**Kick-off: controller box for the wafer sorter**

Our small wafer sorter needs a controller box. Customers' technicians install it in the machine's frame. It takes mains power, runs the wafer handler and reports to a computer. We expect to build 60 a year. It is a mid-priced product: cost counts, but reliability counts more.

**Fit**
- Half-width rack position, one unit high (IEC 60297): four M6 points on 251.7 x 31.75 mm, opening 236.6 mm wide between the rails. There is no support behind the front.
- At most 200 mm deep behind the front panel, sockets included, cables excluded.
- At most 2.5 kg without the cord, so that one person can hold it while fitting the screws.

**Connections**
- 230 V, 50 Hz from an earthed CEE 7 wall socket, by a detachable cord with an IEC C13 connector. The fuse is changed from outside.
- Handler: 25-pole D-sub. Computer: RS-232, 9-pole D-sub.
- The handler runs on 24 V: two motors at 0.6 A each, four vacuum valves at 75 mA each, and 230 mA for eight sensor lines and two stop loops. Both motors may stall together.
- Opening either stop loop cuts the motors; the vacuum stays on.

**Front**
- A mains switch, and sixteen machine states plus "power present", all visible at once.

**Safety and surroundings**
- Class I, IP20: no opening passes a 12.5 mm ball. Earth bond at most 0.1 ohm at 10 A; insulation holds 1,500 V for 60 s.
- Clean-room air at 15 to 35 °C; air inside the box at most 55 °C. The outside sheds no particles and is wiped with diluted isopropanol.
- Plugging in the cord pushes with up to 60 N, and up to 30 N may rest on top. Once racked, it also survives a hand pressing anywhere with 100 N.

**Making it**
We have a machine shop, an assembly bench and electrical test. Our regular suppliers cover castings, mouldings, sheet metal, extrusions, circuit boards, cable sets, surface finishing and catalogue parts.

## Design

**What hanging from the front does to the case**

The rack holds the box only by its front panel, so the greatest moment comes from a hand pushing down on a rear corner. With a case 175 mm deep and a mass of 2.3 kg, it is 100 N x 175 mm + 23 N x 87.5 mm = 19.5 Nm. The case pivots on its lower front edge and pulls at its upper front fixings. That joint decides the sheet thickness. The other hard limit is height: one rack unit leaves 39 mm between floor and cover.

**Side by side, because nothing stacks**

The three large items are a 24 V supply of 99 x 82 x 30 mm, a control board of 92 x 120 mm and the mains inlet. Stacking the board over the supply needs 2.28 + 30 + 1.6 + 12.5 = 46.4 mm with its sockets, against 39 mm available. One behind the other, each turned its short way, supply and board take 82 + 92 = 174 mm. With 13 mm for the lamps in front and 7 mm for the rear panel and jack posts, that leaves 6 mm of the 200 mm for all the wiring.

Side by side they fit the 229 mm between the side walls: a 45 mm bay on the left for the rocker and inlet, 82 mm for the supply, a 3.5 mm gap, 92 mm for the board and 6.5 mm to the wall. Mains wires stay to the left of the supply's earth screw and low-voltage wires to its right, so the two never cross. The body is 232 mm wide and leaves 2.3 mm a side in the rack opening. The side screws are countersunk, since button heads 1.65 mm high would leave only 0.65 mm.

**A folded tray hung on two tabs**

At 60 a year, tooling for a moulded or cast case would not pay back, and a metal case also serves as the earth conductor. I choose laser-cut, press-braked DC01 steel, powder coated. The four case pieces weigh about 1.75 kg, which the mass limit allows, so aluminium is not needed.

The tray is floor and sides in one. Each side ends in a front tab, 22 mm high, bolted to the panel by two M4 studs. The floor's front lip bears on the panel 21.4 mm below the middle of the studs. At worst the side under the hand takes the hand's whole moment and half of the weight's, so its tab is pulled with 18.5 Nm / 21.4 mm = about 865 N.

The upper stud takes about 510 N of that. From the nut's rim to the middle of the side wall is 3.24 mm. On the upper half of a bare 1.52 mm tab this would give 510 x 3.24 / (11 x 1.52² / 6) = 390 MPa if the wall gives no help. Yield is typically about 200 MPa, but EN 10130 lets a design count on only 140. A tray of 2 mm sheet would still see 510 x 3 / (11 x 2² / 6) = 209 MPa, and weigh 0.2 kg more.

So a 2 mm plate of S235 steel lies on each tab under its nuts, with its outer edge welded to the bend. Plate and tab share the bending as the cubes of their thicknesses, 70% to 30%. The plate sees 0.7 x 510 x 3.24 / (11 x 2² / 6) = 158 MPa, against a yield of 235, and the tab 117 MPa.

Pushed up from below, the case pivots near the upper edge of its sides, 16.3 mm above the middle of the studs. The weight then helps, but the tab is pulled with 16.5 Nm / 16.3 mm = about 1,010 N. The lower stud takes about 610 N, which gives 189 MPa in the plate and 140 MPa in the tab. With sheet of 1.2 mm the plate would see about 230 MPa, so 1.52 mm is the least I accept.

**A thicker front panel, worked from behind**

A panel of the same 1.52 mm sheet is tempting. But the studs pull 11.3 mm inside the rail's edge. If only the upper half of the panel resists, plain 3.04 mm steel would see 865 x 11.3 / (21.8 x 3.04² / 6) = 291 MPa, and 1.52 mm four times as much. At 5 mm it is 108 MPa. The panel is therefore 5 mm thick, and of S235 steel, since DC01 is rolled only to 3 mm.

Screws through the front would show and collect dirt, so the studs are welded on from behind. Their weld flanges sit in recesses 1.5 mm deep, which lets the tabs lie flat.  Tightened to 1.5 Nm, a stud carries 1.5 / (0.2 x 0.004) = 1.9 kN. Round the 5.5 mm weld, the remaining 3.5 mm of panel sees 1,900 / (π x 5.5 x 3.5) = 31 MPa in shear.

The rocker's snaps accept panels of 0.8 to 3 mm, so its area is milled down to 2 mm. Beside its window the panel's upper half is weakest: the section modulus there is about 57.3 mm³, which gives 865 x 11.3 / 57.3 = 171 MPa. A push from below loads the lower half in the same way, with 1,010 x 11.3 / 57.3 = 199 MPa. Both stay under the yield of 235; a 3.04 mm panel would have only 21.3 mm³ there and see 459 MPa from the push down. The rocker switches both poles, because the wall plug can go in either way round.

**Seventeen lamps on five wires**

A display would need a window and could hide states behind pages. Seventeen 3 mm LEDs at a 10 mm pitch show everything at once. They sit on one board behind the panel. Shift registers drive sixteen and the 5 V feed lights the last, so five wires are enough. Nylon spacers set their height. The board stands 10 mm behind the panel and clears the ends of the tab studs by 1.5 mm.

**Power and its limits**

Running load is 2 x 0.6 + 4 x 0.075 + 0.23 = 1.73 A, or about 1.8 A with logic and lamps. A bought 24 V, 2.2 A supply covers that. The board limits each motor to about 0.8 A, so with both stalled the total is about 2.2 A and no reserve is left. This stays open, since an overloaded supply could drop the valves too. Either the limit per motor comes down (0.7 A would make 2.0 A in all), or a larger supply must get more of the width.

The stop loops cut the motor power through two contacts in series. The valves are fed separately and stay on.

The supply's base takes screws no deeper than 2 mm. An M3 x 4 screw straight through the 1.52 mm floor would enter 2.48 mm. Through a 2.28 mm aluminium plate it enters 1.72 mm, and its head is sunk. The plate also spreads heat into the floor.

**Cooling without a fan**

I estimate 9 W lost inside. The case has 0.115 m² of wall; at 5.6 W/m²K the rise is 9 / (0.115 x 5.6) = 14 K. A fan would blow particles into the clean room, so there is none. Air enters by twelve slots low in the sides, 760 mm² in all, and leaves by eight slots higher up at the back.

The supply has 6.7 mm above its vents where 10 mm is advised. The open rim of that gap, 4 x 82 x 6.7 = 2,200 mm², is still larger than the 1,260 mm² of vent holes. That alone does not show enough cooling: the supply's maker must be asked whether 6.7 mm will do, and if not, the cover needs vents above it.

**Earth that survives opening the box**

The tray is the earth bar. Leads run from three floor studs to the inlet, the supply, the cover and both panels, and every ring has its own nut. Cover or front panel can come off without loosening the earth of inlet or supply. The cover's lead is long enough for it to lie beside the case.

**Order of assembly**

1. The tab plates are welded into the tray. Studs, clinch nuts and standoffs also go in before the coat; threads and earth contacts stay bare.
2. The rocker snaps into the panel, the panel is bolted to the tray, and the lamp board follows.
3. The rear panel's earth lead goes on its floor stud while that is still easy to reach. The supply then drops in on its plate, which is notched round the stud.
4. The control board is laid loosely on its standoffs. The rear panel, with the inlet fitted, slides over the sockets and the jack posts draw the board to it; only then is the board screwed down.
5. Earth leads, clipped harnesses, cover, label, electrical tests and cord finish the job.

**Check against the brief**

- **Rack fit:** met. Holes on 251.7 x 31.75 mm; 2.3 mm a side in the opening; panel 43.6 mm high.
- **Depth:** met, 179.8 of 200 mm to the ends of the jack posts.
- **Mass:** met: 1.75 kg of case, 0.23 kg of supply and about 0.3 kg of all else make 2.28 of 2.5 kg.
- **Connections, outside fuse, front switch and 17 indications:** met.
- **24 V load:** met in running, 1.8 of 2.2 A. With both motors stalled there is no reserve; the motor limit or the supply must change before release, and then be tested.
- **Stop:** provided, to be tested. The circuit is not validated to a safety standard. It must be, to ISO 13849 and at the level that the sorter's risk assessment asks for, before a box drives a handler.
- **Openings:** met. Vents are 2.5 mm wide and no corner relief passes more than a 4 mm ball, against 12.5 mm.
- **Earth bond:** to be tested. The longest path, to the cover, has 205 mm of 1 mm² copper, about 4 milliohm, plus its joints.
- **Insulation:** to be tested on every box.
- **Inside air:** to be tested; 49 °C is estimated in a 35 °C room.
- **Loads:** met by my sums for tab plates and front panel, but not yet shown for tabs, inlet and cover; all loads are to be tested. With the hand's 100 N at a rear corner and one side taking it all, the weak spots are the tab plates, at 158 MPa pushed down and 189 MPa pushed up, and the front panel beside the rocker's window, at 171 and 199 MPa, against a yield of 235. The tabs themselves see at most 140 MPa, which is all that DC01 assures, so the tray's sheet must be ordered with a higher certified yield. The cover bears its 30 N even if only 50 mm of its depth helps: 30 x 229 / 4 / (50 x 1.52² / 6) = 89 MPa. Under 100 N, inlet and cover are only estimated near 100 MPa; the bending of the cover, and of the rear panel round the inlet at 60 and 100 N, must be worked out before release.
- **Shedding and wiping:** powder coat chosen, to be tested.
- **Cost:** not costed. No sheet part needs a dedicated tool.

design.py (build123d, millimetres) builds the pieces and their assembly, and ends with product, the parts list, where each made piece names the folder of its shop programs. Its other words: bodies: what moves as one, the first standing still; joins: how the copies of a body hold; joints: a tree, each at 0 in the pose drawn; holds_by: the pair that keeps a setting, or hand, or load; order: each copy with the way it comes from, and how far; show: about six seconds of the product at work; part_of: the larger machine; yearly: how many are made in a year; spec: the ratings, loads, sizes and flows of such a product; harnesses: wires and cables with their ends, holds and runs, cut to length.

FILE: design.py
"""Wafer sorter controller: a half-width rack case with a 24 V supply, a control board and 17 status lamps."""
import math

from build123d import *


# Front panel; its back is y = 0
PANEL_W, PANEL_H, PANEL_T, PANEL_R = 269.2, 43.6, 5, 1
RACK_X, RACK_Z, RACK_HOLE = 251.7, 31.75, 7  # IEC 60297 at half width, for M6
MID = PANEL_H / 2
SWITCH_X, SWITCH_CUT, COAT = -90, (19.4, 13), 0.08  # the cut-out as coated
SWITCH_POCKET, SWITCH_WALL = (24, 17, 2.5), 2  # the snaps take 0.8 to 3 mm, so the back is milled down
LAMPS, LAMP_PITCH, LAMP_Z, LAMP_HOLE = 17, 10, 11, 3.6
LAMP_X = [-53 + LAMP_PITCH * k for k in range(LAMPS)]
LAMP_LEAD_IN = 5
RECESS_D, RECESS_DEPTH = 7.5, 1.5  # sinks a tab stud's flange and weld below the panel's back

# Case
BODY_W, BODY_H, DEPTH = 232, 42, 175
SHEET, BEND_R, RELIEF = 1.52, 1.3, 1.6
BEND = BEND_R + SHEET
PLAY = 0.3  # two coats of powder and the scatter of a bend
BOTTOM, TOP = MID - BODY_H / 2, MID + BODY_H / 2
FLOOR = BOTTOM + SHEET
INNER = BODY_W / 2 - SHEET - PLAY  # half the width of cover and rear panel
SIDES = (-1, 1)
M3_CLEAR, M4_CLEAR, CLINCH_HOLE = 3.6, 4.5, 4.2
SINK_D, SIDE_HOLE = 6.3, 4.2  # ISO 15065 for M3; the side screws lie flush to pass the rack's rails
CASE_HOLE = 3.8  # leaves an M3 screw 0.3 each way when coated
LIP_W, LIP_H = 221, 7  # the floor's front flange ends below the lamps
TAB_W, TAB_H, TAB_Z = 22, 14.5, 25  # the sides' front flanges, by which the case hangs in its rack
CORNER_L, CORNER_H = 3, 4  # the lower front corners are relieved, so that the sides' punch clears tabs and lip
TAB_STUDS, TAB_STUD_HOLE = [(a * 107, TAB_Z + b * 5.5) for a in SIDES for b in SIDES], 5.5  # nuts at 1.5 Nm
TAB_PLATE = (12, TAB_W, 2)  # stiffens a tab under its nuts; its outer edge is welded to the bend
SKIRT_H, SKIRT_FROM, COVER_LIP_H = 14, 5, 6.2  # the cover's front corners are relieved between lip and skirts, clear of the tab plates' welds
COVER_SCREWS = [(y, TOP - 8) for y in (30, DEPTH - 30)]  # y, z on each side
REAR_H, EAR_W, EAR_H, EAR_Z = BODY_H - 2 * (SHEET + PLAY), 24, 15, 16
REAR_SCREWS = [(DEPTH - 8.5, EAR_Z + s * 6) for s in SIDES]  # y, z on each side
VENT_X, VENT_Z, VENT_PITCH, VENTS, VENT_SIZE = -14, 27, (30, 6), (2, 4), (26, 2.5)
INTAKE_Z, INTAKES = 14, (3, 2)  # air enters low in both sides and leaves high at the back
BACK_LIP_X, BACK_LIP_W, BACK_LIP_H = -26, 82, 14  # the floor's rear flange backs the rear panel against the push of the plugs
BACK_SCREWS = [(BACK_LIP_X + s * 35, 8.7) for s in SIDES]
LABEL_SIZE, LABEL_T, LABEL_AT = (38, 26), 0.2, (-89.5, 157.5)

# Mains
INLET_X, INLET_CUT, INLET_RISE, INLET_T = -85, (27.5, 32), 5, 3  # IEC 60320 C14
INLET_SCREWS, INLET_BEHIND, INLET_WELL, INLET_PIN = (-20, 20), 24, 16.5, (2, 4, 15)
INLET_PINS = [(-7, INLET_RISE - 2), (7, INLET_RISE - 2), (0, INLET_RISE + 2)]  # live, neutral, earth
CORD_D, CONNECTOR_L = 6.8, 45
BEZEL, SWITCH_BODY, PIVOT_Z, TILT = (21, 15, 2), (18.9, 12.7, 12.5), 1, 10
SWITCH_TABS = [(x, y) for x in (7, 0) for y in (-3.8, 3.8)]  # live and neutral in, live and neutral out
BLADE, SWITCH_BLADE_L, INLET_BLADE_L = (0.8, 4.8), 7.5, 8  # IEC 61210 push-on tabs
GRIP = 0.04  # by which a sprung contact closes on its blade

# Earthing
EARTH_AT = [(-103, 72, 80), (-70, 27, 0), (-40, 161, 0)]  # floor studs of inlet, supply and rear panel: x, y, angle of the lead
UPPER_TURNS = (15, 180)  # of the cover's and the front panel's rings, from the rings below them
COVER_EARTH_AT, FRONT_EARTH_X, REAR_EARTH_X = (-100, 55), -68, -53
LUG_T = 0.75  # crimp ring terminal M4, 0.5-1.5 mm2
WASHER_T, FLOOR_WASHER_T, THICK_WASHER_T, EARTH_NUT_H, WELD_FLANGE_T = 0.5, 0.8, 1.6, 3.2, 1  # earth nuts at 1.2 Nm

# P-clips, each a little under its sleeved bundle
POWER_CLIP_D, LAMP_CLIP_D = 5, 4
CLIPS_AT = [(-91.5, 80, 0, POWER_CLIP_D), (20, 31, 90, POWER_CLIP_D), (64, 31, 90, LAMP_CLIP_D)]  # mains, 24 V, lamps: x, y, angle, bore
CLIP_W, CLIP_T, CLIP_BEND, CLIP_LEGS_H, CLIP_HOLE = 10, 1.2, 1, 2.6, 4.4
CLIP_REACH = 8  # from the bore's wall to the stud

# Supply, its terminals toward the front
SUPPLY_AT, SUPPLY_SIZE, SUPPLY_HOLES, SUPPLY_STEP = (-28.5, 105), (99, 82, 30), (74, 62), 17
TERMINAL_PITCH, TERMINAL_X, TERMINAL_Y, TERMINAL_Z = 9.5, 41, -14.25, 17
SUPPLY_THREAD = 2  # a screw may enter the base no deeper
PLATE_SIZE, PLATE_T, PLATE_HOLES = (128, 82), 2.28, (114, 62)
PLATE_NOTCH_L, PLATE_NOTCH_W = 14, 42  # clears the rear earth stud and its lead; in both ends, so that the plate fits either way

# Boards
PCB_T, LOCK_HOLE, PIN_HOLE, LEAD_HOLE = 1.6, 3.2, 1, 0.9
PCB_HOLE = 3.7  # each board floats 0.35 on its screws until its panel has placed it
STANDOFF_D, STANDOFF_H = 5.4, 8
BOARD_W, BOARD_L = 92, 120
BOARD_HOLES = [(s * 41, y) for s in SIDES for y in (-55, 41)]
PORTS = {25: (-18, 47.04), 9: (29, 25)}  # IEC 60807-3 poles: x on the board, posts apart
PORT_PITCH, PORT_ROWS, PORT_LOCK, PORT_FLANGE, PORT_H = 2.77, (10.54, 7.7), 9.12, 0.4, 12.5
POST_THREAD, POST_PITCH, POST_L = 2.84, 0.635, 5.5  # 4-40 UNC
BOARD_AT = (62, DEPTH - SHEET - PORT_FLANGE - BOARD_L / 2, BOTTOM + STANDOFF_H)
PORT_Z = BOARD_AT[2] + PCB_T + PORT_H / 2
POWER_AT, POWER_PITCH, LINK_AT = (-26, -54), 5.08, (24, -54)  # terminal block and lamp header
STRIP_SIZE, STRIP_AT, STRIP_LINK_AT = (170, 26), (LAMP_X[8], 16.5), (8, 5.5)  # lamp board
STRIP_SCREWS = [((LAMP_X[k] + LAMP_X[k + 1]) / 2, 25) for k in (0, 7, 14)]
STRIP_Y, STRIP_THREAD = 10, 6  # its studs stand on the front panel
LED_PITCH, SPACER_L = 2.54, 10

UP, DOWN, FRONT, BACK, LEFT, RIGHT = (0, 0, 1), (0, 0, -1), (0, -1, 0), (0, 1, 0), (-1, 0, 0), (1, 0, 0)
ON, UNDER = (Align.CENTER, Align.CENTER, Align.MIN), (Align.CENTER, Align.CENTER, Align.MAX)
CUT = Mode.SUBTRACT


def facing(way, *point):
    """A place whose z axis points along way."""
    return Plane(point, z_dir=way).location


def flange(corner, out, up, width, height):
    """A square bend with its leg; corner is the middle of the outside corner line."""
    with BuildPart() as bent:
        with BuildSketch(Plane(corner, out, Vector(out).cross(Vector(up)))):
            with Locations((-BEND, BEND)):
                Circle(BEND)
                Circle(BEND_R, mode=CUT)
                Rectangle(BEND, BEND, align=(Align.MIN, Align.MAX), mode=Mode.INTERSECT)
            with Locations((0, BEND)):
                Rectangle(SHEET, height - BEND, align=(Align.MAX, Align.MIN))
        extrude(amount=width / 2, both=True)
    return bent.part


def notch(corner, out, up, width):
    """The room for a flange that lies flush with an edge, with a round-ended relief at each end."""
    with BuildPart() as room:
        with BuildSketch(Plane(corner, out, up)):
            Rectangle(2 * BEND, width)
            with GridLocations(0, width + RELIEF, 1, 2):
                SlotOverall(2 * (BEND + RELIEF), RELIEF)
        extrude(amount=SHEET)
    return room.part


def port_shape(poles, grow=0):
    """The outline of a D-sub socket's shell."""
    with BuildSketch() as shape:
        Trapezoid(PORTS[poles][1] - 7.8 + 2.4 * grow, 7.9 + 2 * grow, 80, rotation=180)
        fillet(shape.vertices(), 2.3 + grow)
    return shape.sketch


def port_pins(poles):
    """Each pin's x, and its distance from the board's edge."""
    return [((k - (n - 1) / 2) * PORT_PITCH, row) for n, row in zip((poles // 2 + 1, poles // 2), PORT_ROWS) for k in range(n)]


def inlet_shape(play=0):
    """The outline of the C14 well."""
    with BuildSketch() as shape:
        with Locations((0, INLET_RISE)):
            Rectangle(24.6 - 2 * play, 16.6 - 2 * play)
        chamfer(shape.vertices().group_by(Axis.Y)[-1], 5)
    return shape.sketch


# Made pieces

def make_front_panel():
    with BuildPart() as panel:
        with BuildSketch():
            with Locations((0, MID)):
                RectangleRounded(PANEL_W, PANEL_H, PANEL_R)
                with GridLocations(RACK_X, RACK_Z, 2, 2):
                    Circle(RACK_HOLE / 2, mode=CUT)
            with Locations((SWITCH_X, MID)):
                Rectangle(*[size + 2 * COAT for size in SWITCH_CUT], mode=CUT)
        extrude(amount=PANEL_T)
        with Locations([facing(DOWN, x, LAMP_Z, 0) for x in LAMP_X]):
            CounterSinkHole(LAMP_HOLE / 2, LAMP_LEAD_IN / 2, counter_sink_angle=90)
        with Locations(TAB_STUDS):
            Cylinder(RECESS_D / 2, RECESS_DEPTH, align=ON, mode=CUT)
        with BuildSketch(), Locations((SWITCH_X, MID)):
            RectangleRounded(*SWITCH_POCKET)
        extrude(amount=PANEL_T - SWITCH_WALL, mode=CUT)
    return panel.part


def make_tray():
    with BuildPart() as tray:
        with Locations((0, DEPTH / 2, BOTTOM)):
            Box(BODY_W - 2 * BEND, DEPTH, SHEET, align=ON)
        for corner, out, width, height in (((0, 0, BOTTOM), FRONT, LIP_W, LIP_H),
                                           ((BACK_LIP_X, DEPTH - SHEET, BOTTOM), BACK, BACK_LIP_W, BACK_LIP_H)):
            add(notch(corner, out, UP, width), mode=CUT)
            add(flange(corner, out, UP, width, height))
        for s in SIDES:
            add(flange((s * BODY_W / 2, DEPTH / 2, BOTTOM), (s, 0, 0), UP, DEPTH, BODY_H))
            add(notch((s * BODY_W / 2, 0, TAB_Z), FRONT, (-s, 0, 0), TAB_W), mode=CUT)
            add(flange((s * BODY_W / 2, 0, TAB_Z), FRONT, (-s, 0, 0), TAB_W, TAB_H))
            with BuildSketch(Plane.YZ.offset(s * BODY_W / 2)), Locations((0, BOTTOM)):
                RectangleRounded(2 * CORNER_L, 2 * CORNER_H, RELIEF / 2)
            extrude(amount=-s * (BODY_W - LIP_W) / 2, mode=CUT)
        with BuildSketch(Plane.XZ), Locations(TAB_STUDS):
            Circle(TAB_STUD_HOLE / 2)
        extrude(amount=-SHEET, mode=CUT)
        with Locations([facing(FRONT, x, DEPTH - SHEET, z) for x, z in BACK_SCREWS]):
            Cylinder(CLINCH_HOLE / 2, SHEET, align=ON, mode=CUT)
        with BuildSketch(Plane.YZ):
            with Locations((DEPTH / 2, INTAKE_Z)), GridLocations(*VENT_PITCH, *INTAKES):
                SlotOverall(*VENT_SIZE)
        extrude(amount=BODY_W, both=True, mode=CUT)
        with Locations(SIDE_SEATS):
            CounterSinkHole(SIDE_HOLE / 2, SINK_D / 2, SHEET, 90)
        for seats, d in ((BOARD_SEATS, STANDOFF_D), (PLATE_SEATS + CLIP_SEATS + EARTH_SEATS, 4)):
            with Locations(seats):
                Cylinder(d / 2, SHEET, align=ON, mode=CUT)
    return tray.part


def make_cover():
    start = PLAY + BEND
    middle, length, width = (DEPTH + start) / 2, DEPTH - start, 2 * (INNER - BEND)
    with BuildPart() as cover:
        with Locations((0, middle)):
            Box(width, length, SHEET, align=UNDER)
        add(flange((0, PLAY, 0), FRONT, DOWN, width - 2 * PLAY, COVER_LIP_H))
        for s in SIDES:
            add(flange((s * INNER, (DEPTH + SKIRT_FROM) / 2, 0), (s, 0, 0), DOWN, DEPTH - SKIRT_FROM, SKIRT_H))
        with BuildSketch(Plane.YZ):
            with Locations([(y, z - TOP) for y, z in COVER_SCREWS]):
                Circle(CLINCH_HOLE / 2)
        extrude(amount=BODY_W, both=True, mode=CUT)
    return cover.part


def make_rear_panel():
    with BuildPart() as rear:
        with BuildSketch():
            with Locations((0, MID)):
                Rectangle(2 * (INNER - BEND), REAR_H)
            with Locations((INLET_X, MID)):
                RectangleRounded(*INLET_CUT, 2, mode=CUT)
                with Locations([(x, 0) for x in INLET_SCREWS]):
                    Circle(CLINCH_HOLE / 2, mode=CUT)
            with Locations(BACK_SCREWS):
                Circle(CASE_HOLE / 2, mode=CUT)
            with Locations((REAR_EARTH_X, MID)):
                Circle(2, mode=CUT)
            with Locations((VENT_X, VENT_Z)), GridLocations(*VENT_PITCH, *VENTS):
                SlotOverall(*VENT_SIZE, mode=CUT)
            for poles, (x, posts) in PORTS.items():
                with Locations((BOARD_AT[0] + x, PORT_Z)):
                    add(port_shape(poles, 1.4), mode=CUT)
                    with GridLocations(posts, 0, 2, 1):
                        Circle(CASE_HOLE / 2, mode=CUT)
        extrude(amount=SHEET)
        for s in SIDES:
            add(flange((s * INNER, EAR_Z, 0), (s, 0, 0), UP, EAR_W, EAR_H))
        with BuildSketch(Plane.YZ):
            with Locations([(z, DEPTH - y) for y, z in REAR_SCREWS]):
                Circle(CLINCH_HOLE / 2)
        extrude(amount=BODY_W, both=True, mode=CUT)
    return rear.part


def make_supply_plate():  # keeps the supply's screw heads inside the 1U and spreads its heat
    with BuildPart() as plate:
        with BuildSketch() as outline:
            Rectangle(*PLATE_SIZE)
            with GridLocations(PLATE_SIZE[0] - PLATE_NOTCH_L, 0, 2, 1):
                Rectangle(PLATE_NOTCH_L, PLATE_NOTCH_W, mode=CUT)
            fillet(outline.vertices(), 3)
            with GridLocations(*PLATE_HOLES, 2, 2):
                Circle(M4_CLEAR / 2, mode=CUT)
        extrude(amount=PLATE_T)
        with Locations(Rot(180, 0, 0)), GridLocations(*SUPPLY_HOLES, 2, 2):
            CounterSinkHole(M3_CLEAR / 2, SINK_D / 2, counter_sink_angle=90)
    return plate.part


def make_tab_plate():
    with BuildPart() as plate:
        with BuildSketch():
            Rectangle(*TAB_PLATE[:2])
            with Locations([(0, z - TAB_Z) for _, z in TAB_STUDS[:2]]):
                Circle(TAB_STUD_HOLE / 2, mode=CUT)
        extrude(amount=TAB_PLATE[2])
    return plate.part


def make_rating_label():
    with BuildPart() as label:
        with BuildSketch():
            RectangleRounded(*LABEL_SIZE, 0.5)
        extrude(amount=LABEL_T)
    return label.part


def make_control_board():
    with BuildPart() as board:
        with BuildSketch():
            Rectangle(BOARD_W, BOARD_L)
            with Locations(BOARD_HOLES):
                Circle(PCB_HOLE / 2, mode=CUT)
            for poles, (x, posts) in PORTS.items():
                with Locations([(x + u, BOARD_L / 2 - row) for u, row in port_pins(poles)]):
                    Circle(PIN_HOLE / 2, mode=CUT)
                with Locations((x, BOARD_L / 2 - PORT_LOCK)), GridLocations(posts, 0, 2, 1):
                    Circle(LOCK_HOLE / 2, mode=CUT)
        extrude(amount=PCB_T)
    return board.part


def make_lamp_board():
    with BuildPart() as board:
        with BuildSketch():
            Rectangle(*STRIP_SIZE)
            with Locations(-Vector(STRIP_AT)):
                with Locations(STRIP_SCREWS):
                    Circle(PCB_HOLE / 2, mode=CUT)
                with Locations([(x, LAMP_Z) for x in LAMP_X]), GridLocations(0, LED_PITCH, 1, 2):
                    Circle(LEAD_HOLE / 2, mode=CUT)
        extrude(amount=PCB_T)
    return board.part


# Bought units

def make_switch_housing():
    length, width, depth = SWITCH_BODY
    with BuildPart() as housing:
        Box(*BEZEL, align=ON)
        fillet(housing.edges().filter_by(Axis.Z), 1)
        chamfer(housing.faces().sort_by(Axis.Z)[-1].edges(), 0.5)
        Box(*SWITCH_BODY, align=UNDER)
        with BuildSketch(Plane.XZ):  # snap wedges, sprung out behind the panel
            Polygon((length / 2, -SWITCH_WALL), (length / 2, -8), (SWITCH_CUT[0] / 2 + 0.5, -SWITCH_WALL), align=None)
            mirror(about=Plane.YZ)
        extrude(amount=3, both=True)
        with Locations((0, 0, -4.6)):
            Box(length - 2, width - 1.4, depth, align=ON, mode=CUT)
        with Locations(facing(BACK, 0, 0, PIVOT_Z)):
            Cylinder(0.65, width - 0.5, mode=CUT)
        with Locations([(x, y, -depth) for x, y in SWITCH_TABS]):
            Box(*BLADE, SWITCH_BLADE_L, align=UNDER)
        with Locations((0, 0, -depth)):  # rib between the poles
            Box(length, 0.8, SWITCH_BLADE_L, align=UNDER)
    return housing.part


def make_switch_rocker():
    r, dip = SWITCH_BODY[0] / 2 - 1.15, 1.3
    tip = dip + r * math.tan(math.radians(TILT))
    with BuildPart() as rocker:
        with BuildSketch(Plane.XZ), Locations(Pos(0, PIVOT_Z) * Rot(Z=TILT)):
            Circle(r)
            Polygon((0, dip), (-r, tip), (-r, -2), (r, -2), (r, tip), align=None, mode=Mode.INTERSECT)
        extrude(amount=SWITCH_BODY[1] / 2 - 0.85, both=True)
        with Locations(facing(BACK, 0, 0, PIVOT_Z)):
            Cylinder(0.6, SWITCH_BODY[1] - 0.6)
    return rocker.part


def make_inlet():  # fuse and drawer are one with the body, and the earth pin's lead is left out
    with BuildPart() as inlet:
        with BuildSketch() as face:
            Polygon((25, -4), (25, 4), (15, 18), (-15, 18), (-25, 4), (-25, -4), (-15, -18), (15, -18))
            fillet(face.vertices(), 3)
        extrude(amount=INLET_T)
        with BuildSketch():
            RectangleRounded(INLET_CUT[0] - 0.4, INLET_CUT[1] - 0.4, 2.3)
        extrude(amount=-INLET_BEHIND)
        with BuildSketch(Plane.XY.offset(INLET_T)):
            add(inlet_shape())
        extrude(amount=-INLET_WELL, mode=CUT)
        with BuildSketch(Plane.XY.offset(INLET_T)), Locations((0, -10.2)):  # fuse drawer
            Rectangle(24, 8)
            Rectangle(23, 7, mode=CUT)
        extrude(amount=-1.5, mode=CUT)
        with Locations([(x, y, INLET_T - INLET_WELL) for x, y in INLET_PINS]):
            Box(*INLET_PIN, align=ON)
        with Locations([(x, y, -INLET_BEHIND) for x, y in INLET_PINS]):
            Box(*BLADE, INLET_BLADE_L, align=UNDER)
        with Locations([(x, 0, INLET_T) for x in INLET_SCREWS]):
            CounterSinkHole(1.7, SINK_D / 2, counter_sink_angle=90)
    return inlet.part


def make_cord_connector():  # IEC 60320 C13
    with BuildPart() as connector:
        for z, w, h, r in ((INLET_T + 1, 23, 17, 3), (16, 21.5, 16, 3), (29, 17.5, 14, 4), (CONNECTOR_L, 10, 10, 4.5)):
            with BuildSketch(Plane.XY.offset(z)), Locations((0, INLET_RISE)):
                RectangleRounded(w, h, r)
        loft()
        with BuildSketch(Plane.XY.offset(INLET_T - INLET_WELL)):
            add(inlet_shape(0.5))
            with Locations(INLET_PINS):
                Rectangle(INLET_PIN[0] - GRIP, INLET_PIN[1], mode=CUT)
        extrude(amount=INLET_WELL + 1)
    return connector.part


def make_supply():
    length, width, height = SUPPLY_SIZE
    with BuildPart() as supply:
        Box(length, width, SUPPLY_THREAD, align=ON)
        with Locations((-SUPPLY_STEP / 2, 0)):
            Box(length - SUPPLY_STEP, width, height, align=ON)
        with Locations((-SUPPLY_STEP / 2, 0, height)), GridLocations(8, 8, 8, 8):
            Hole(2.5, 1)
        with Locations((TERMINAL_X - 1, TERMINAL_Y)):
            Box(SUPPLY_STEP - 2, 5 * TERMINAL_PITCH, TERMINAL_Z, align=ON)
            with GridLocations(0, TERMINAL_PITCH, 1, 6):
                Box(SUPPLY_STEP - 2, 1.5, height - 5, align=ON)
        with Locations((TERMINAL_X, TERMINAL_Y, TERMINAL_Z)), GridLocations(0, TERMINAL_PITCH, 1, 5):
            Cylinder(3.3, 2.5, align=ON)
        with GridLocations(*SUPPLY_HOLES, 2, 2):
            Cylinder(1.5, SUPPLY_THREAD, align=ON, mode=CUT)
    return supply.part


def make_terminal_guard():
    with BuildPart() as guard:
        with Locations((SUPPLY_SIZE[0] / 2, TERMINAL_Y, SUPPLY_SIZE[2] - 0.5)):
            for length, height in ((SUPPLY_STEP - 0.3, 1.2), (1.2, 7)):
                Box(length, 5 * TERMINAL_PITCH + 1.5, height, align=(Align.MAX, Align.CENTER, Align.MAX))
    return guard.part


def make_port(poles):
    """An angled D-sub socket that opens toward +z; z = 0 is the board's edge."""
    posts = PORTS[poles][1]
    with BuildPart() as port:
        with Locations((0, 0, PORT_FLANGE)):
            Box(posts + 6, PORT_H, 12.7, align=UNDER)
            with GridLocations(posts, 0, 2, 1):
                Hole(POST_THREAD / 2, POST_L)
        with BuildSketch(Plane.XY.offset(PORT_FLANGE)):
            add(port_shape(poles))
            with Locations([(x, row - PORT_LOCK) for x, row in port_pins(poles)]):
                Circle(0.55, mode=CUT)
        extrude(amount=6.2)
        with Locations([facing(FRONT, x, -PORT_H / 2, -row) for x, row in port_pins(poles)]):
            Cylinder(0.35, 3.2, align=ON)
        with Locations([facing(FRONT, s * posts / 2, -PORT_H / 2, -PORT_LOCK) for s in SIDES]):
            Cylinder(1.5, 3.2, align=ON)
    return port.part


def make_led():
    with BuildPart() as led:
        Cylinder(1.5, 5.3, align=ON)
        fillet(led.edges().sort_by(Axis.Z)[-1], 1.4)
        with GridLocations(0, LED_PITCH, 1, 2):
            Box(0.5, 0.5, SPACER_L + PCB_T + 1, align=UNDER)
    return led.part


def make_spacer():  # sets the lamp's height and holds it square for soldering
    with BuildPart() as spacer:
        Cylinder(2, SPACER_L, align=UNDER)
        with GridLocations(0, LED_PITCH, 1, 2):
            Hole(0.4)
    return spacer.part


def make_cable_clip(d):
    """A closed P-clip; the bundle runs along y, and the stud stands toward +x."""
    reach, loop, bend = CLIP_REACH + d / 2, (d + CLIP_T) / 2, CLIP_BEND + CLIP_T / 2
    tip, axis, upper = reach + CLIP_W / 2, CLIP_T + d / 2, CLIP_LEGS_H - CLIP_T / 2
    fall = math.asin((axis - upper - bend) / (loop + bend))
    knee, angle = (loop + bend) * math.cos(fall), math.degrees(fall)
    with BuildPart() as clip:
        with BuildLine(Plane.XZ) as path:
            Line((tip, CLIP_T / 2), (0, CLIP_T / 2))
            CenterArc((0, axis), loop, -90, -270 - angle)
            CenterArc((knee, upper + bend), bend, 180 - angle, 90 + angle)
            Line((knee, upper), (tip, upper))
        with BuildSketch(Plane((tip, 0, CLIP_T / 2), BACK, LEFT)):
            Rectangle(CLIP_W, CLIP_T)
        sweep(path=path.line)
        with Locations((reach, 0)):
            Hole(CLIP_HOLE / 2)
        fillet(clip.edges().filter_by(Axis.Z).group_by(Axis.X)[-1], 0.4 * CLIP_W)
    return clip.part


# Fasteners; serrations, clinch heads and nylon rings are left out, and all sockets are hexagons

def make_round(*steps, bore=0):
    """A stud, washer or bush from steps of (diameter, from z, to z)."""
    with BuildPart() as turned:
        for d, low, high in steps:
            with Locations((0, 0, low)):
                Cylinder(d / 2, high - low, align=ON)
        if bore:
            Hole(bore / 2)
    return turned.part


def make_nut(d, flats, height):
    with BuildPart() as nut:
        with BuildSketch():
            RegularPolygon(flats / 2, 6, major_radius=False)
            Circle(d / 2, mode=CUT)
        extrude(amount=height)
    return nut.part


def make_flange_nut():
    with BuildPart() as nut:
        add(make_nut(4, 7, 4.6))
        add(make_round((10, 0, 0.8), bore=4))
    return nut.part


def make_screw(length, sunk=False):
    """M3: ISO 14581 if sunk, else ISO 7380."""
    with BuildPart() as screw:
        if sunk:
            Cone(1.5, SINK_D / 2, SINK_D / 2 - 1.5, align=UNDER)
            Cylinder(2.75, length, align=UNDER, mode=Mode.INTERSECT)
        else:
            Cylinder(2.85, 1.65, align=ON)
            fillet(screw.edges().sort_by(Axis.Z)[-1], 1.5)
        Cylinder(1.5, length, align=UNDER)
        with BuildSketch(screw.faces().sort_by(Axis.Z)[-1]):
            RegularPolygon(1, 6, major_radius=False)
        extrude(amount=-1.1, mode=CUT)
    return screw.part


def make_tapped_stud():
    with BuildPart() as stud:
        add(make_round((6.5, 0, WELD_FLANGE_T), (5, 0, STRIP_Y)))
        with Locations((0, 0, STRIP_Y)):
            Hole(1.5, STRIP_THREAD)
    return stud.part


def make_jack_post():
    with BuildPart() as post:
        add(make_nut(POST_THREAD, 5, 4.8))
        add(make_round((POST_THREAD, -POST_L, 0.8)))
    return post.part

# Places
UPRIGHT = Rot(90, 0, 0)
SWITCH = Pos(SWITCH_X, -PANEL_T, MID) * UPRIGHT * Rot(Z=180)
INLET = Plane((INLET_X, DEPTH, MID), LEFT, BACK).location
PLATE = Pos(*SUPPLY_AT, FLOOR) * Rot(Z=-90)
SUPPLY = PLATE * Pos(Z=PLATE_T)
BOARD = Pos(BOARD_AT)
STRIP = Pos(STRIP_AT[0], STRIP_Y + PCB_T, STRIP_AT[1]) * UPRIGHT
LEDS = [Pos(x, STRIP_Y - SPACER_L, LAMP_Z) * UPRIGHT for x in LAMP_X]
PORT = {poles: Plane((BOARD_AT[0] + x, BOARD_AT[1] + BOARD_L / 2, PORT_Z), LEFT, BACK).location for poles, (x, _) in PORTS.items()}
POSTS = [PORT[poles] * Pos(s * posts / 2, 0, PORT_FLANGE + SHEET) for poles, (_, posts) in PORTS.items() for s in SIDES]
BOARD_SEATS = [BOARD * Pos(x, y, -STANDOFF_H) for x, y in BOARD_HOLES]
STRIP_SEATS = [facing(BACK, x, 0, z) for x, z in STRIP_SCREWS]
TAB_SEATS = [facing(BACK, x, -RECESS_DEPTH, z) for x, z in TAB_STUDS]
TAB_PLATES = [Pos(x, SHEET + TAB_PLATE[2], TAB_Z) * UPRIGHT for x, _ in TAB_STUDS[::2]]
SIDE_SEATS = [facing((s, 0, 0), s * BODY_W / 2, y, z) for spots in (COVER_SCREWS, REAR_SCREWS) for s in SIDES for y, z in spots]
PLATE_SEATS = [PLATE * spot * Pos(Z=-SHEET) for spot in GridLocations(*PLATE_HOLES, 2, 2)]
CLIPS = [Pos(x, y, FLOOR) * Rot(Z=turn) for x, y, turn, _ in CLIPS_AT]
CLIP_SEATS = [clip * Pos(CLIP_REACH + d / 2, 0, -SHEET) for clip, (*_, d) in zip(CLIPS, CLIPS_AT)]
CLIP_BORES = [clip * Pos(Z=CLIP_T + d / 2) for clip, (*_, d) in zip(CLIPS, CLIPS_AT)]
FLOOR_TOPS = [seat * Pos(Z=SHEET + PLATE_T) for seat in PLATE_SEATS] + [seat * Pos(Z=SHEET + CLIP_LEGS_H) for seat in CLIP_SEATS]
# A lead leaves its ring along the x axis of the stud's seat
EARTH_SEATS = [Pos(x, y, BOTTOM) * Rot(Z=turn) for x, y, turn in EARTH_AT]
COVER_SEAT = Plane((*COVER_EARTH_AT, TOP - SHEET), BACK, DOWN).location
FRONT_SEAT = Plane((FRONT_EARTH_X, 0, MID), (-1, 0, -1), BACK).location
REAR_SEAT = Plane((REAR_EARTH_X, DEPTH, MID), RIGHT, FRONT).location
# On a clinched stud a serrated washer bites the bare sheet; on a welded one a thick washer lies on the flange
BARE_SEATS = [seat * Pos(Z=SHEET) for seat in (*EARTH_SEATS, REAR_SEAT)]
FLANGE_SEATS = [seat * Pos(Z=WELD_FLANGE_T) for seat in (COVER_SEAT, FRONT_SEAT)]
# Every ring has a nut of its own: the cover's lies above the inlet's, and the front panel's above the supply's
LUGS = [seat * Pos(Z=WASHER_T) for seat in BARE_SEATS] + [seat * Pos(Z=THICK_WASHER_T) for seat in FLANGE_SEATS]
LUGS += [lug * Pos(Z=LUG_T + WASHER_T + EARTH_NUT_H) * Rot(Z=turn) for lug, turn in zip(LUGS, UPPER_TURNS)]
LUG_TOPS = [lug * Pos(Z=LUG_T) for lug in LUGS]

if __name__ == "__main__":
    screw = make_screw(6)
    supply_screw, side_screw, inlet_screw = [make_screw(length, sunk=True) for length in (4, 6, 8)]
    tab_nut, earth_nut, lock_nut = make_flange_nut(), make_nut(4, 7, EARTH_NUT_H), make_nut(4, 7, 5)
    earth_washer, floor_washer, contact_washer = [make_round((d, 0, t), bore=4.3) for d, t in ((8, WASHER_T), (9, FLOOR_WASHER_T), (12, THICK_WASHER_T))]
    clinch_nut = make_round((CLINCH_HOLE, -0.9, 0), (6.3, 0, 1.5), bore=3)
    standoff, stud, earth_stud = make_round((STANDOFF_D, 0, STANDOFF_H), bore=3), make_round((4, 0, 12)), make_round((4, 0, 15))
    weld_stud, tapped_stud = make_round((5.5, 0, WELD_FLANGE_T), (4, 0, 10)), make_tapped_stud()
    led, spacer, post, clip = make_led(), make_spacer(), make_jack_post(), make_cable_clip(POWER_CLIP_D)
    tab_plate = make_tab_plate()
    assembly = Compound(children=[
        Pos() * make_tray(),  # Tray-1
        UPRIGHT * make_front_panel(),  # Front panel-1
        Pos(0, DEPTH) * UPRIGHT * make_rear_panel(),  # Rear panel-1
        Pos(Z=TOP) * make_cover(),  # Cover-1
        Pos(*LABEL_AT, TOP) * make_rating_label(),  # Rating label-1
        PLATE * make_supply_plate(),  # Supply plate-1
        BOARD * make_control_board(),  # Control board-1
        STRIP * make_lamp_board(),  # Lamp board-1
        SWITCH * make_switch_housing(),  # Switch housing-1
        SWITCH * make_switch_rocker(),  # Switch rocker-1
        INLET * make_inlet(),  # Mains inlet-1
        INLET * make_cord_connector(),  # Cord connector-1
        SUPPLY * make_supply(),  # Power supply-1
        SUPPLY * make_terminal_guard(),  # Terminal guard-1
        PORT[25] * make_port(25),  # Handler socket-1
        PORT[9] * make_port(9),  # Serial socket-1
        *[place * post for place in POSTS],  # Jack post
        *[place * led for place in LEDS],  # LED
        *[place * spacer for place in LEDS],  # Spacer
        *[place * clip for place in CLIPS[:2]],  # Cable clip
        CLIPS[2] * make_cable_clip(LAMP_CLIP_D),  # Small cable clip-1
        *[place * earth_stud for place in EARTH_SEATS],  # Earth stud
        COVER_SEAT * weld_stud,  # Cover earth stud-1
        FRONT_SEAT * weld_stud,  # Front earth stud-1
        REAR_SEAT * make_round((4, 0, 8)),  # Rear earth stud-1
        *[place * contact_washer for place in FLANGE_SEATS],  # Contact washer
        *[place * earth_washer for place in LUG_TOPS + BARE_SEATS],  # Earth washer
        *[place * Pos(Z=WASHER_T) * earth_nut for place in LUG_TOPS],  # Earth nut
        *[place * weld_stud for place in TAB_SEATS],  # Tab stud
        *[place * tab_plate for place in TAB_PLATES],  # Tab plate
        *[place * Pos(Z=RECESS_DEPTH + SHEET + TAB_PLATE[2]) * tab_nut for place in TAB_SEATS],  # Tab nut
        *[place * tapped_stud for place in STRIP_SEATS],  # Tapped stud
        *[place * stud for place in PLATE_SEATS + CLIP_SEATS],  # Floor stud
        *[place * floor_washer for place in FLOOR_TOPS],  # Floor washer
        *[place * Pos(Z=FLOOR_WASHER_T) * lock_nut for place in FLOOR_TOPS],  # Floor nut
        *[place * standoff for place in BOARD_SEATS],  # Standoff
        *[place * Pos(Z=STANDOFF_H + PCB_T) * screw for place in BOARD_SEATS],  # Board screw
        *[place * Pos(Z=STRIP_Y + PCB_T) * screw for place in STRIP_SEATS],  # Board screw
        *[place * Rot(180, 0, 0) * Pos(Z=2 * SHEET + PLAY) * clinch_nut for place in SIDE_SEATS],  # Clinch nut
        *[facing(FRONT, INLET_X + x, DEPTH - SHEET, MID) * clinch_nut for x in INLET_SCREWS],  # Clinch nut
        *[facing(FRONT, x, DEPTH - 2 * SHEET, z) * clinch_nut for x, z in BACK_SCREWS],  # Clinch nut
        *[place * side_screw for place in SIDE_SEATS],  # Side screw
        *[facing(BACK, x, DEPTH, z) * screw for x, z in BACK_SCREWS],  # Case screw
        *[INLET * Pos(x, 0, INLET_T) * inlet_screw for x in INLET_SCREWS],  # Inlet screw
        *[PLATE * spot * Rot(180, 0, 0) * supply_screw for spot in GridLocations(*SUPPLY_HOLES, 2, 2)],  # Supply screw
    ])


def copies(name, first, last):
    return [f"{name}-{k}" for k in range(first, last + 1)]


def put(names, way, travel=20):
    return {"put": [names] if isinstance(names, str) else names, "from": way, "travel": travel}


def thread(male, d, pitch, low, high, x=0, y=0):
    return {"male": male, "d": d, "pitch": pitch, "from": [x, y, low], "to": [x, y, high]}


def sunk_screw(length, grams):
    return {"bought": f"countersunk screw M3 x {length}, ISO 14581, with thread lock", **PLATED, "grams": grams, "threads": [thread(True, 3, 0.5, 1.5 - SINK_D / 2, -length)]}


def end(copy, by, way, **pins):
    """Like terminals on one copy, each pin at its place; their wires leave along way."""
    points = {pin: place.position for pin, place in pins.items()}
    return {"on": copy, "by": by, "at": sum(points.values(), Vector()) / len(points), "out": way, "pins": points}


def ring(stud, nut, after):
    """The ring terminal under that earth nut, and the copy on which it is laid."""
    lug = LUGS[nut - 1]
    return {"on": stud, "by": "ring M4", "at": lug.position, "out": lug.x_axis.direction, "row": lug.z_axis.direction, "after": after}


def in_clip(copy, bore):
    return {"clip": {"by": copy, "at": bore.position, "along": bore.y_axis.direction}}


def earth_lead(name, run, floor, **other):
    """One wire, for the inlet's 10 A, from a floor stud; run is its free length, then the points along which it is led."""
    [far] = other
    return {"name": name, "after": floor["after"], "ends": {"floor": floor, **other}, "runs": [["floor", *run, far]],
            "wires": [["PE", "floor.PE", f"{far}.PE", "1 mm2 green-yellow"]]}


# Wiring
INLET_L, INLET_N, INLET_PE = [INLET * Pos(x, y, -INLET_BEHIND - INLET_BLADE_L) for x, y in INLET_PINS]
L_IN, N_IN, L_OUT, N_OUT = [SWITCH * Pos(x, y, -SWITCH_BODY[2] - SWITCH_BLADE_L) for x, y in SWITCH_TABS]
SUPPLY_L, SUPPLY_N, SUPPLY_PE, SUPPLY_MINUS, SUPPLY_PLUS = [SUPPLY * Pos(TERMINAL_X, TERMINAL_Y + k * TERMINAL_PITCH, TERMINAL_Z) for k in range(-2, 3)]
PUSH_ON, FORK = "spade 4.8 insulated", "fork M3.5"  # crimped, 0.5-1.5 mm2, one wire each; the supply's screws take 0.9 Nm
MAINS_A, SUPPLY_A, LAMPS_A, SIGNAL_A = 0.6, 2.2, 0.08, 0.001
LAMP_CORES = [("+5V", "orange", LAMPS_A), ("DATA", "white", SIGNAL_A), ("CLOCK", "grey", SIGNAL_A), ("LATCH", "violet", SIGNAL_A), ("GND", "black", LAMPS_A)]
# Mains, earth and 24 V wires are H05V-K, 300/500 V; mains keeps to the left of the supply's earth screw, and low voltage to its right
HARNESSES = [
    earth_lead("Inlet earth", [65, (-95, 108, 20)], ring("Earth stud-1", 1, "Earth washer-9"), inlet=end("Mains inlet-1", PUSH_ON, FRONT, PE=INLET_PE)),
    earth_lead("Supply earth", [45], ring("Earth stud-2", 2, "Earth washer-10"), supply=end("Power supply-1", FORK, FRONT, PE=SUPPLY_PE)),
    earth_lead("Front earth", [55], ring("Earth stud-2", 8, "Earth nut-2"), panel=ring("Front earth stud-1", 6, "Contact washer-2")),
    earth_lead("Rear earth", [62, (-13, 163, 14), (-27, 167, 23)], ring("Earth stud-3", 3, "Earth washer-11"), panel=ring("Rear earth stud-1", 4, "Earth washer-12")),
    # Long enough for the cover to lie on its back beside the case; it folds rearward as the cover goes on
    earth_lead("Cover earth", [140, (-104, 136, 23)], ring("Earth stud-1", 7, "Earth nut-1"), cover=ring("Cover earth stud-1", 5, "Contact washer-1")),
    {"name": "Mains", "after": "Cable clip-1",
     "ends": {"inlet": end("Mains inlet-1", PUSH_ON, FRONT, L=INLET_L, N=INLET_N), "switch": end("Switch housing-1", PUSH_ON, BACK, L=L_IN, N=N_IN)},
     "holds": in_clip("Cable clip-1", CLIP_BORES[0]),
     "runs": [{"via": ["inlet", 58, "clip", 60, "switch"], "cover": "sleeve"}],
     "wires": [["L_FUSED", "inlet.L", "switch.L", "0.75 mm2 brown", MAINS_A], ["N", "inlet.N", "switch.N", "0.75 mm2 blue", MAINS_A]]},
    {"name": "Switched mains", "after": "Floor nut-5",
     "ends": {"switch": end("Switch housing-1", PUSH_ON, BACK, L=L_OUT, N=N_OUT), "supply": end("Power supply-1", FORK, FRONT, L=SUPPLY_L, N=SUPPLY_N)},
     "runs": [{"via": ["switch", 54, (-73, 41, 28), "supply"], "cover": "sleeve"}],
     "wires": [["L_SWITCHED", "switch.L", "supply.L", "0.75 mm2 brown", MAINS_A], ["N_SWITCHED", "switch.N", "supply.N", "0.75 mm2 blue", MAINS_A]]},
    {"name": "24 V", "after": "Cable clip-2",
     "ends": {"supply": end("Power supply-1", FORK, FRONT, minus=SUPPLY_MINUS, plus=SUPPLY_PLUS), "control": {"board": "Control board-1", "ref": "J1"}},
     "holds": in_clip("Cable clip-2", CLIP_BORES[1]),
     "runs": [{"via": ["supply", 66, "clip", 32, "control"], "cover": "grey sleeve"}],
     "wires": [["GND", "supply.minus", "control.1", "0.75 mm2 black", SUPPLY_A], ["+24V", "supply.plus", "control.2", "0.75 mm2 red", SUPPLY_A]]},
    {"name": "Lamps", "after": "Small cable clip-1",
     "ends": {"control": {"board": "Control board-1", "ref": "J4"}, "lamps": {"board": "Lamp board-1", "ref": "J1"}},
     "holds": in_clip("Small cable clip-1", CLIP_BORES[2]),
     "runs": [{"via": ["control", 68, (86, 50, 30), (83, 37, 17), "clip", 44, (42, 32, 20), "lamps"], "cover": "grey sleeve"}],
     "wires": [[net, f"control.{pin}", f"lamps.{pin}", f"AWG24 {colour}", amps] for pin, (net, colour, amps) in enumerate(LAMP_CORES, 1)]},
    # The bought cord runs on to its wall plug, which is left out
    {"name": "Cord", "after": "Cord connector-1",
     "ends": {"inlet": {"on": "Mains inlet-1", "drawn": "Cord connector-1", "by": "C13", "at": (INLET * Pos(0, INLET_RISE, CONNECTOR_L)).position, "out": BACK},
              "wall": {"by": "open", "at": (-365, 369, CORD_D / 2), "out": (1, -0.2, 0)}},
     "runs": [["inlet", 342, (-88, 262, 23), (-106, 285, 19), (-137, 299, 15), (-238, 339, 4), "wall"]],
     "cables": [{"kind": "3x0.75 mains cord H05VV-F", "d": CORD_D, "from": "wall", "to": "inlet",
                 "cores": [["L", "L", "L", "brown", MAINS_A], ["N", "N", "N", "blue", MAINS_A], ["PE", "PE", "PE", "green-yellow", 0]]}]},
]

GREY = "#c3c8cd paint"  # powder coat
PLATED = {"material": "zinc steel", "finish": "zinc steel"}
COPPERED = {"material": "mild steel S235", "finish": "copper plated steel"}
WELD_STUD = {"bought": "weld stud M4 x 10, ISO 13918 PT, steel 4.8, copper plated", **COPPERED, "grams": 0.9, "threads": [thread(True, 4, 0.7, 2, 10)]}
ROCKER_SWITCH = "lit rocker switch 21 x 15, cut-out 19.2 x 13, 2-pole, 6 A, 230 V"
POWER_SUPPLY = "enclosed power supply 24 V 50 W, 2.2 A, 99 x 82 x 30"
FRONT_STUDS = copies("Tab stud", 1, 4) + copies("Tapped stud", 1, 3) + ["Front earth stud-1"]
FLOOR_STUDS = copies("Floor stud", 1, 7) + copies("Earth stud", 1, 3)

product = {
    "name": "Wafer sorter controller",
    "yearly": 60,
    "part_of": "wafer sorter",
    "pieces": {
        "Tray": {"folder": "tray", "material": "steel DC01", "finish": GREY},
        "Tab plate": {"folder": "tab_plate", "material": "mild steel S235", "finish": GREY},
        "Front panel": {"folder": "front_panel", "material": "mild steel S235", "finish": GREY},
        "Rear panel": {"folder": "rear_panel", "material": "steel DC01", "finish": GREY},
        "Cover": {"folder": "cover", "material": "steel DC01", "finish": GREY},
        "Rating label": {"folder": "rating_label", "material": "PET", "finish": "black plastic"},
        "Supply plate": {"folder": "supply_plate", "material": "aluminium 5052-H32", "finish": "aluminium"},
        "Control board": {"folder": "control_board", "material": "FR4", "finish": "green plastic"},
        "Lamp board": {"folder": "lamp_board", "material": "FR4", "finish": "green plastic"},
        "Switch housing": {"bought": ROCKER_SWITCH, "material": "pa66", "finish": "black plastic", "grams": 3.6},
        "Switch rocker": {"bought": ROCKER_SWITCH, "material": "pc", "finish": "#1f3d2b plastic", "grams": 1.1},
        "Mains inlet": {"bought": "IEC appliance inlet C14, 10 A, with fuse T2A 5 x 20, screwed, 4.8 mm tabs", "material": "pa6", "finish": "black plastic", "grams": 18},
        "Cord connector": {"bought": "IEC C13 connector, 10 A, moulded on a mains cord 3 x 0.75 mm2 with plug CEE 7/7", "material": "pvc", "finish": "black plastic", "grams": 25},
        "Power supply": {"bought": POWER_SUPPLY, "material": "aluminium", "finish": "aluminium", "grams": 230,
                         "threads": [thread(False, 3, 0.5, 0, SUPPLY_THREAD, a * SUPPLY_HOLES[0] / 2, b * SUPPLY_HOLES[1] / 2) for a in SIDES for b in SIDES]},
        "Terminal guard": {"bought": POWER_SUPPLY, "material": "pc", "finish": "clear", "grams": 1.5},
        **{name: {"bought": f"D-sub socket, {poles} poles, angled, for boards, 4-40 inserts, 5 A", "material": "PBT, tinned steel shell", "finish": "tin", "grams": grams,
                  "threads": [thread(False, POST_THREAD, POST_PITCH, PORT_FLANGE, PORT_FLANGE - POST_L, s * PORTS[poles][1] / 2) for s in SIDES]}
           for name, poles, grams in (("Handler socket", 25, 15), ("Serial socket", 9, 8))},
        "Jack post": {"bought": "D-sub jack post 4-40 UNC, hexagon 5", "material": "brass", "finish": "nickel", "grams": 1,
                      "threads": [thread(True, POST_THREAD, POST_PITCH, 0, -POST_L)]},
        "LED": {"bought": "LED 3 mm without flange, green, untinted diffused lens, 2 V 4 mA", "material": "epoxy", "finish": "#7d847f plastic", "grams": 0.1},
        "Spacer": {"bought": "nylon spacer 4 x 10, two holes at 2.54", "material": "pa66", "finish": "black plastic", "grams": 0.1},
        **{name: {"bought": f"nylon P-clip {d} mm, 10 wide, M4, black", "material": "pa6", "finish": "black plastic", "grams": grams}
           for name, d, grams in (("Cable clip", POWER_CLIP_D, 0.6), ("Small cable clip", LAMP_CLIP_D, 0.55))},
        "Earth stud": {"bought": "STUD M4x15"},
        "Cover earth stud": WELD_STUD,
        "Front earth stud": WELD_STUD,
        "Rear earth stud": {"bought": "STUD M4x8"},
        "Contact washer": {"bought": "thick washer DIN 7349 M4, 4.3 x 12 x 1.6", **PLATED, "grams": 1.2},
        "Earth washer": {"bought": "serrated lock washer DIN 6798 A M4, 4.3 x 8 x 0.5", **PLATED, "grams": 0.1},
        "Earth nut": {"bought": "ISO4032 M4"},
        "Tab stud": WELD_STUD,
        "Tab nut": {"bought": "serrated flange nut M4, class 8, zinc plated", **PLATED, "grams": 1.5, "threads": [thread(False, 4, 0.7, 0, 4.6)]},
        "Tapped stud": {"bought": "weld stud 5 x 10, tapped M3, ISO 13918 IT, steel 4.8, copper plated", **COPPERED, "grams": 1.3,
                        "threads": [thread(False, 3, 0.5, STRIP_Y, STRIP_Y - STRIP_THREAD)]},
        "Floor stud": {"bought": "STUD M4x12"},
        "Floor washer": {"bought": "ISO7089 M4"},
        "Floor nut": {"bought": "ISO10511 M4"},
        "Standoff": {"bought": "self-clinching standoff M3 x 8, barrel 5.4, through thread, steel", **PLATED, "grams": 1,
                     "threads": [thread(False, 3, 0.5, STANDOFF_H, 0)]},
        "Clinch nut": {"bought": "CLINCH M3"},
        "Board screw": {"bought": "ISO7380 M3x6 with thread lock"},
        "Case screw": {"bought": "ISO7380 M3x6 with thread lock"},
        "Side screw": sunk_screw(6, 0.4),
        "Inlet screw": sunk_screw(8, 0.5),
        "Supply screw": sunk_screw(4, 0.3),
    },
    "bodies": {"case": ["Tray-1"], "rocker": ["Switch rocker-1"]},
    "joins": [
        *[[name, "Tray-1", "press"] for name in copies("Standoff", 1, 4) + copies("Clinch nut", 11, 12) + FLOOR_STUDS],
        *[[name, "Tray-1", "weld"] for name in copies("Tab plate", 1, 2)],
        *[[name, "Cover-1", "press"] for name in copies("Clinch nut", 1, 4)],
        *[[name, "Rear panel-1", "press"] for name in copies("Clinch nut", 5, 10) + ["Rear earth stud-1"]],
        *[[name, "Front panel-1", "weld"] for name in FRONT_STUDS],
        *[[name, "Lamp board-1", "solder"] for name in copies("LED", 1, LAMPS)],
        *[[name, "Control board-1", "solder"] for name in ("Handler socket-1", "Serial socket-1")],
        ["Cord connector-1", "Mains inlet-1", "press"],
        ["Cover earth stud-1", "Cover-1", "weld"],
        ["Switch housing-1", "Front panel-1", "snap"],
        ["Rating label-1", "Cover-1", "glue"],  # self-adhesive foil
    ],
    "joints": [{"name": "power", "type": "hinge", "on": "case", "moves": "rocker", "at": [SWITCH_X, -PANEL_T - PIVOT_Z, MID], "axis": DOWN,
                "range": [0, 2 * TILT], "holds_by": ["Switch rocker-1", "Switch housing-1"]}],  # by the switch's own spring, past centre
    "harnesses": HARNESSES,
    "order": [
        {"put": ["Tray-1"]},
        put(copies("Tab plate", 1, 2), BACK),
        put(copies("Clinch nut", 11, 12), FRONT),
        put(copies("Standoff", 1, 4) + FLOOR_STUDS, DOWN),
        {"group": "front", "steps": [{"put": ["Front panel-1"]}, put(FRONT_STUDS, BACK),
                                     *[put(name, BACK) for name in ("Contact washer-2", "Earth washer-6", "Earth nut-6")],
                                     put(["Switch housing-1", "Switch rocker-1"], FRONT, 30)]},
        put("@front", FRONT, 30),
        put(copies("Tab nut", 1, 4), BACK),
        {"group": "lamps", "steps": [{"put": ["Lamp board-1"]}, *[put(copies(name, 1, LAMPS), FRONT) for name in ("Spacer", "LED")]]},
        {"put": ["@lamps"], "path": [[0, 20, 0], [0, 0, 50]]},
        put(copies("Board screw", 5, 7), BACK),
        *[put(f"Earth {name}", UP, 50) for name in ("washer-11", "washer-3", "nut-3")],  # while the supply is not yet beside this stud
        {"group": "supply", "steps": [{"put": ["Supply plate-1"]}, put(["Power supply-1", "Terminal guard-1"], UP), put(copies("Supply screw", 1, 4), DOWN)]},
        *[put(names, UP, 50) for names in ("@supply", copies("Floor washer", 1, 4), copies("Floor nut", 1, 4))],
        {"group": "control", "steps": [{"put": ["Control board-1"]}, put(["Handler socket-1", "Serial socket-1"], UP)]},
        put("@control", UP, 50),
        {"group": "rear", "steps": [{"put": ["Rear panel-1"]}, put(copies("Clinch nut", 5, 6), RIGHT), put(copies("Clinch nut", 7, 8), LEFT),
                                    put(copies("Clinch nut", 9, 10), FRONT), put("Rear earth stud-1", BACK),
                                    put("Mains inlet-1", BACK, 40), put(copies("Inlet screw", 1, 2), BACK),
                                    *[put(f"Earth {name}", FRONT) for name in ("washer-12", "washer-4", "nut-4")]]},
        put("@rear", BACK, 40),
        put(copies("Side screw", 5, 6), LEFT),
        put(copies("Side screw", 7, 8), RIGHT),
        put(copies("Case screw", 1, 2) + copies("Jack post", 1, 4), BACK),
        put(copies("Board screw", 1, 4), UP, 50),
        *[put(names, UP, 50) for names in (copies("Earth washer", 9, 10), copies("Earth washer", 1, 2), copies("Earth nut", 1, 2))],  # rings of inlet and supply
        *[put(copies(name, 7, 8), UP, 50) for name in ("Earth washer", "Earth nut")],  # rings of cover and front panel
        # Each clip is closed round its bundle and set on its stud with it
        *[put(names, UP, 50) for names in (copies("Cable clip", 1, 2) + ["Small cable clip-1"], copies("Floor washer", 5, 7), copies("Floor nut", 5, 7))],
        {"group": "cover", "steps": [{"put": ["Cover-1"]}, put(copies("Clinch nut", 1, 2), RIGHT), put(copies("Clinch nut", 3, 4), LEFT),
                                     *[put(name, DOWN) for name in ("Cover earth stud-1", "Contact washer-1", "Earth washer-5", "Earth nut-5")]]},
        put("@cover", UP),
        put(copies("Side screw", 1, 2), LEFT),
        put(copies("Side screw", 3, 4), RIGHT),
        put("Rating label-1", UP),
        put("Cord connector-1", BACK, 30),
    ],
    "show": [{"move": {"power": 2 * TILT}, "seconds": 1}, {"light": True, "seconds": 3.5}, {"move": {"power": 0}, "seconds": 0.5}, {"light": False, "seconds": 1}],
    "spec": {"volts": 230, "watts": 60, "ip": 20, "range_c": [15, 35], "grams": 2280, "size": [PANEL_W, None, PANEL_H],
             "loads": [{"on": "Mains inlet-1", "newtons": 60, "way": FRONT}, {"on": "Cover-1", "newtons": 30, "way": DOWN}],
             "mates": [["Front panel-1", f"holes {RACK_X} x {RACK_Z}"], ["Mains inlet-1", "IEC 60320 C14"], ["Handler socket-1", "D-sub 25"], ["Serial socket-1", "D-sub 9"]]},
}
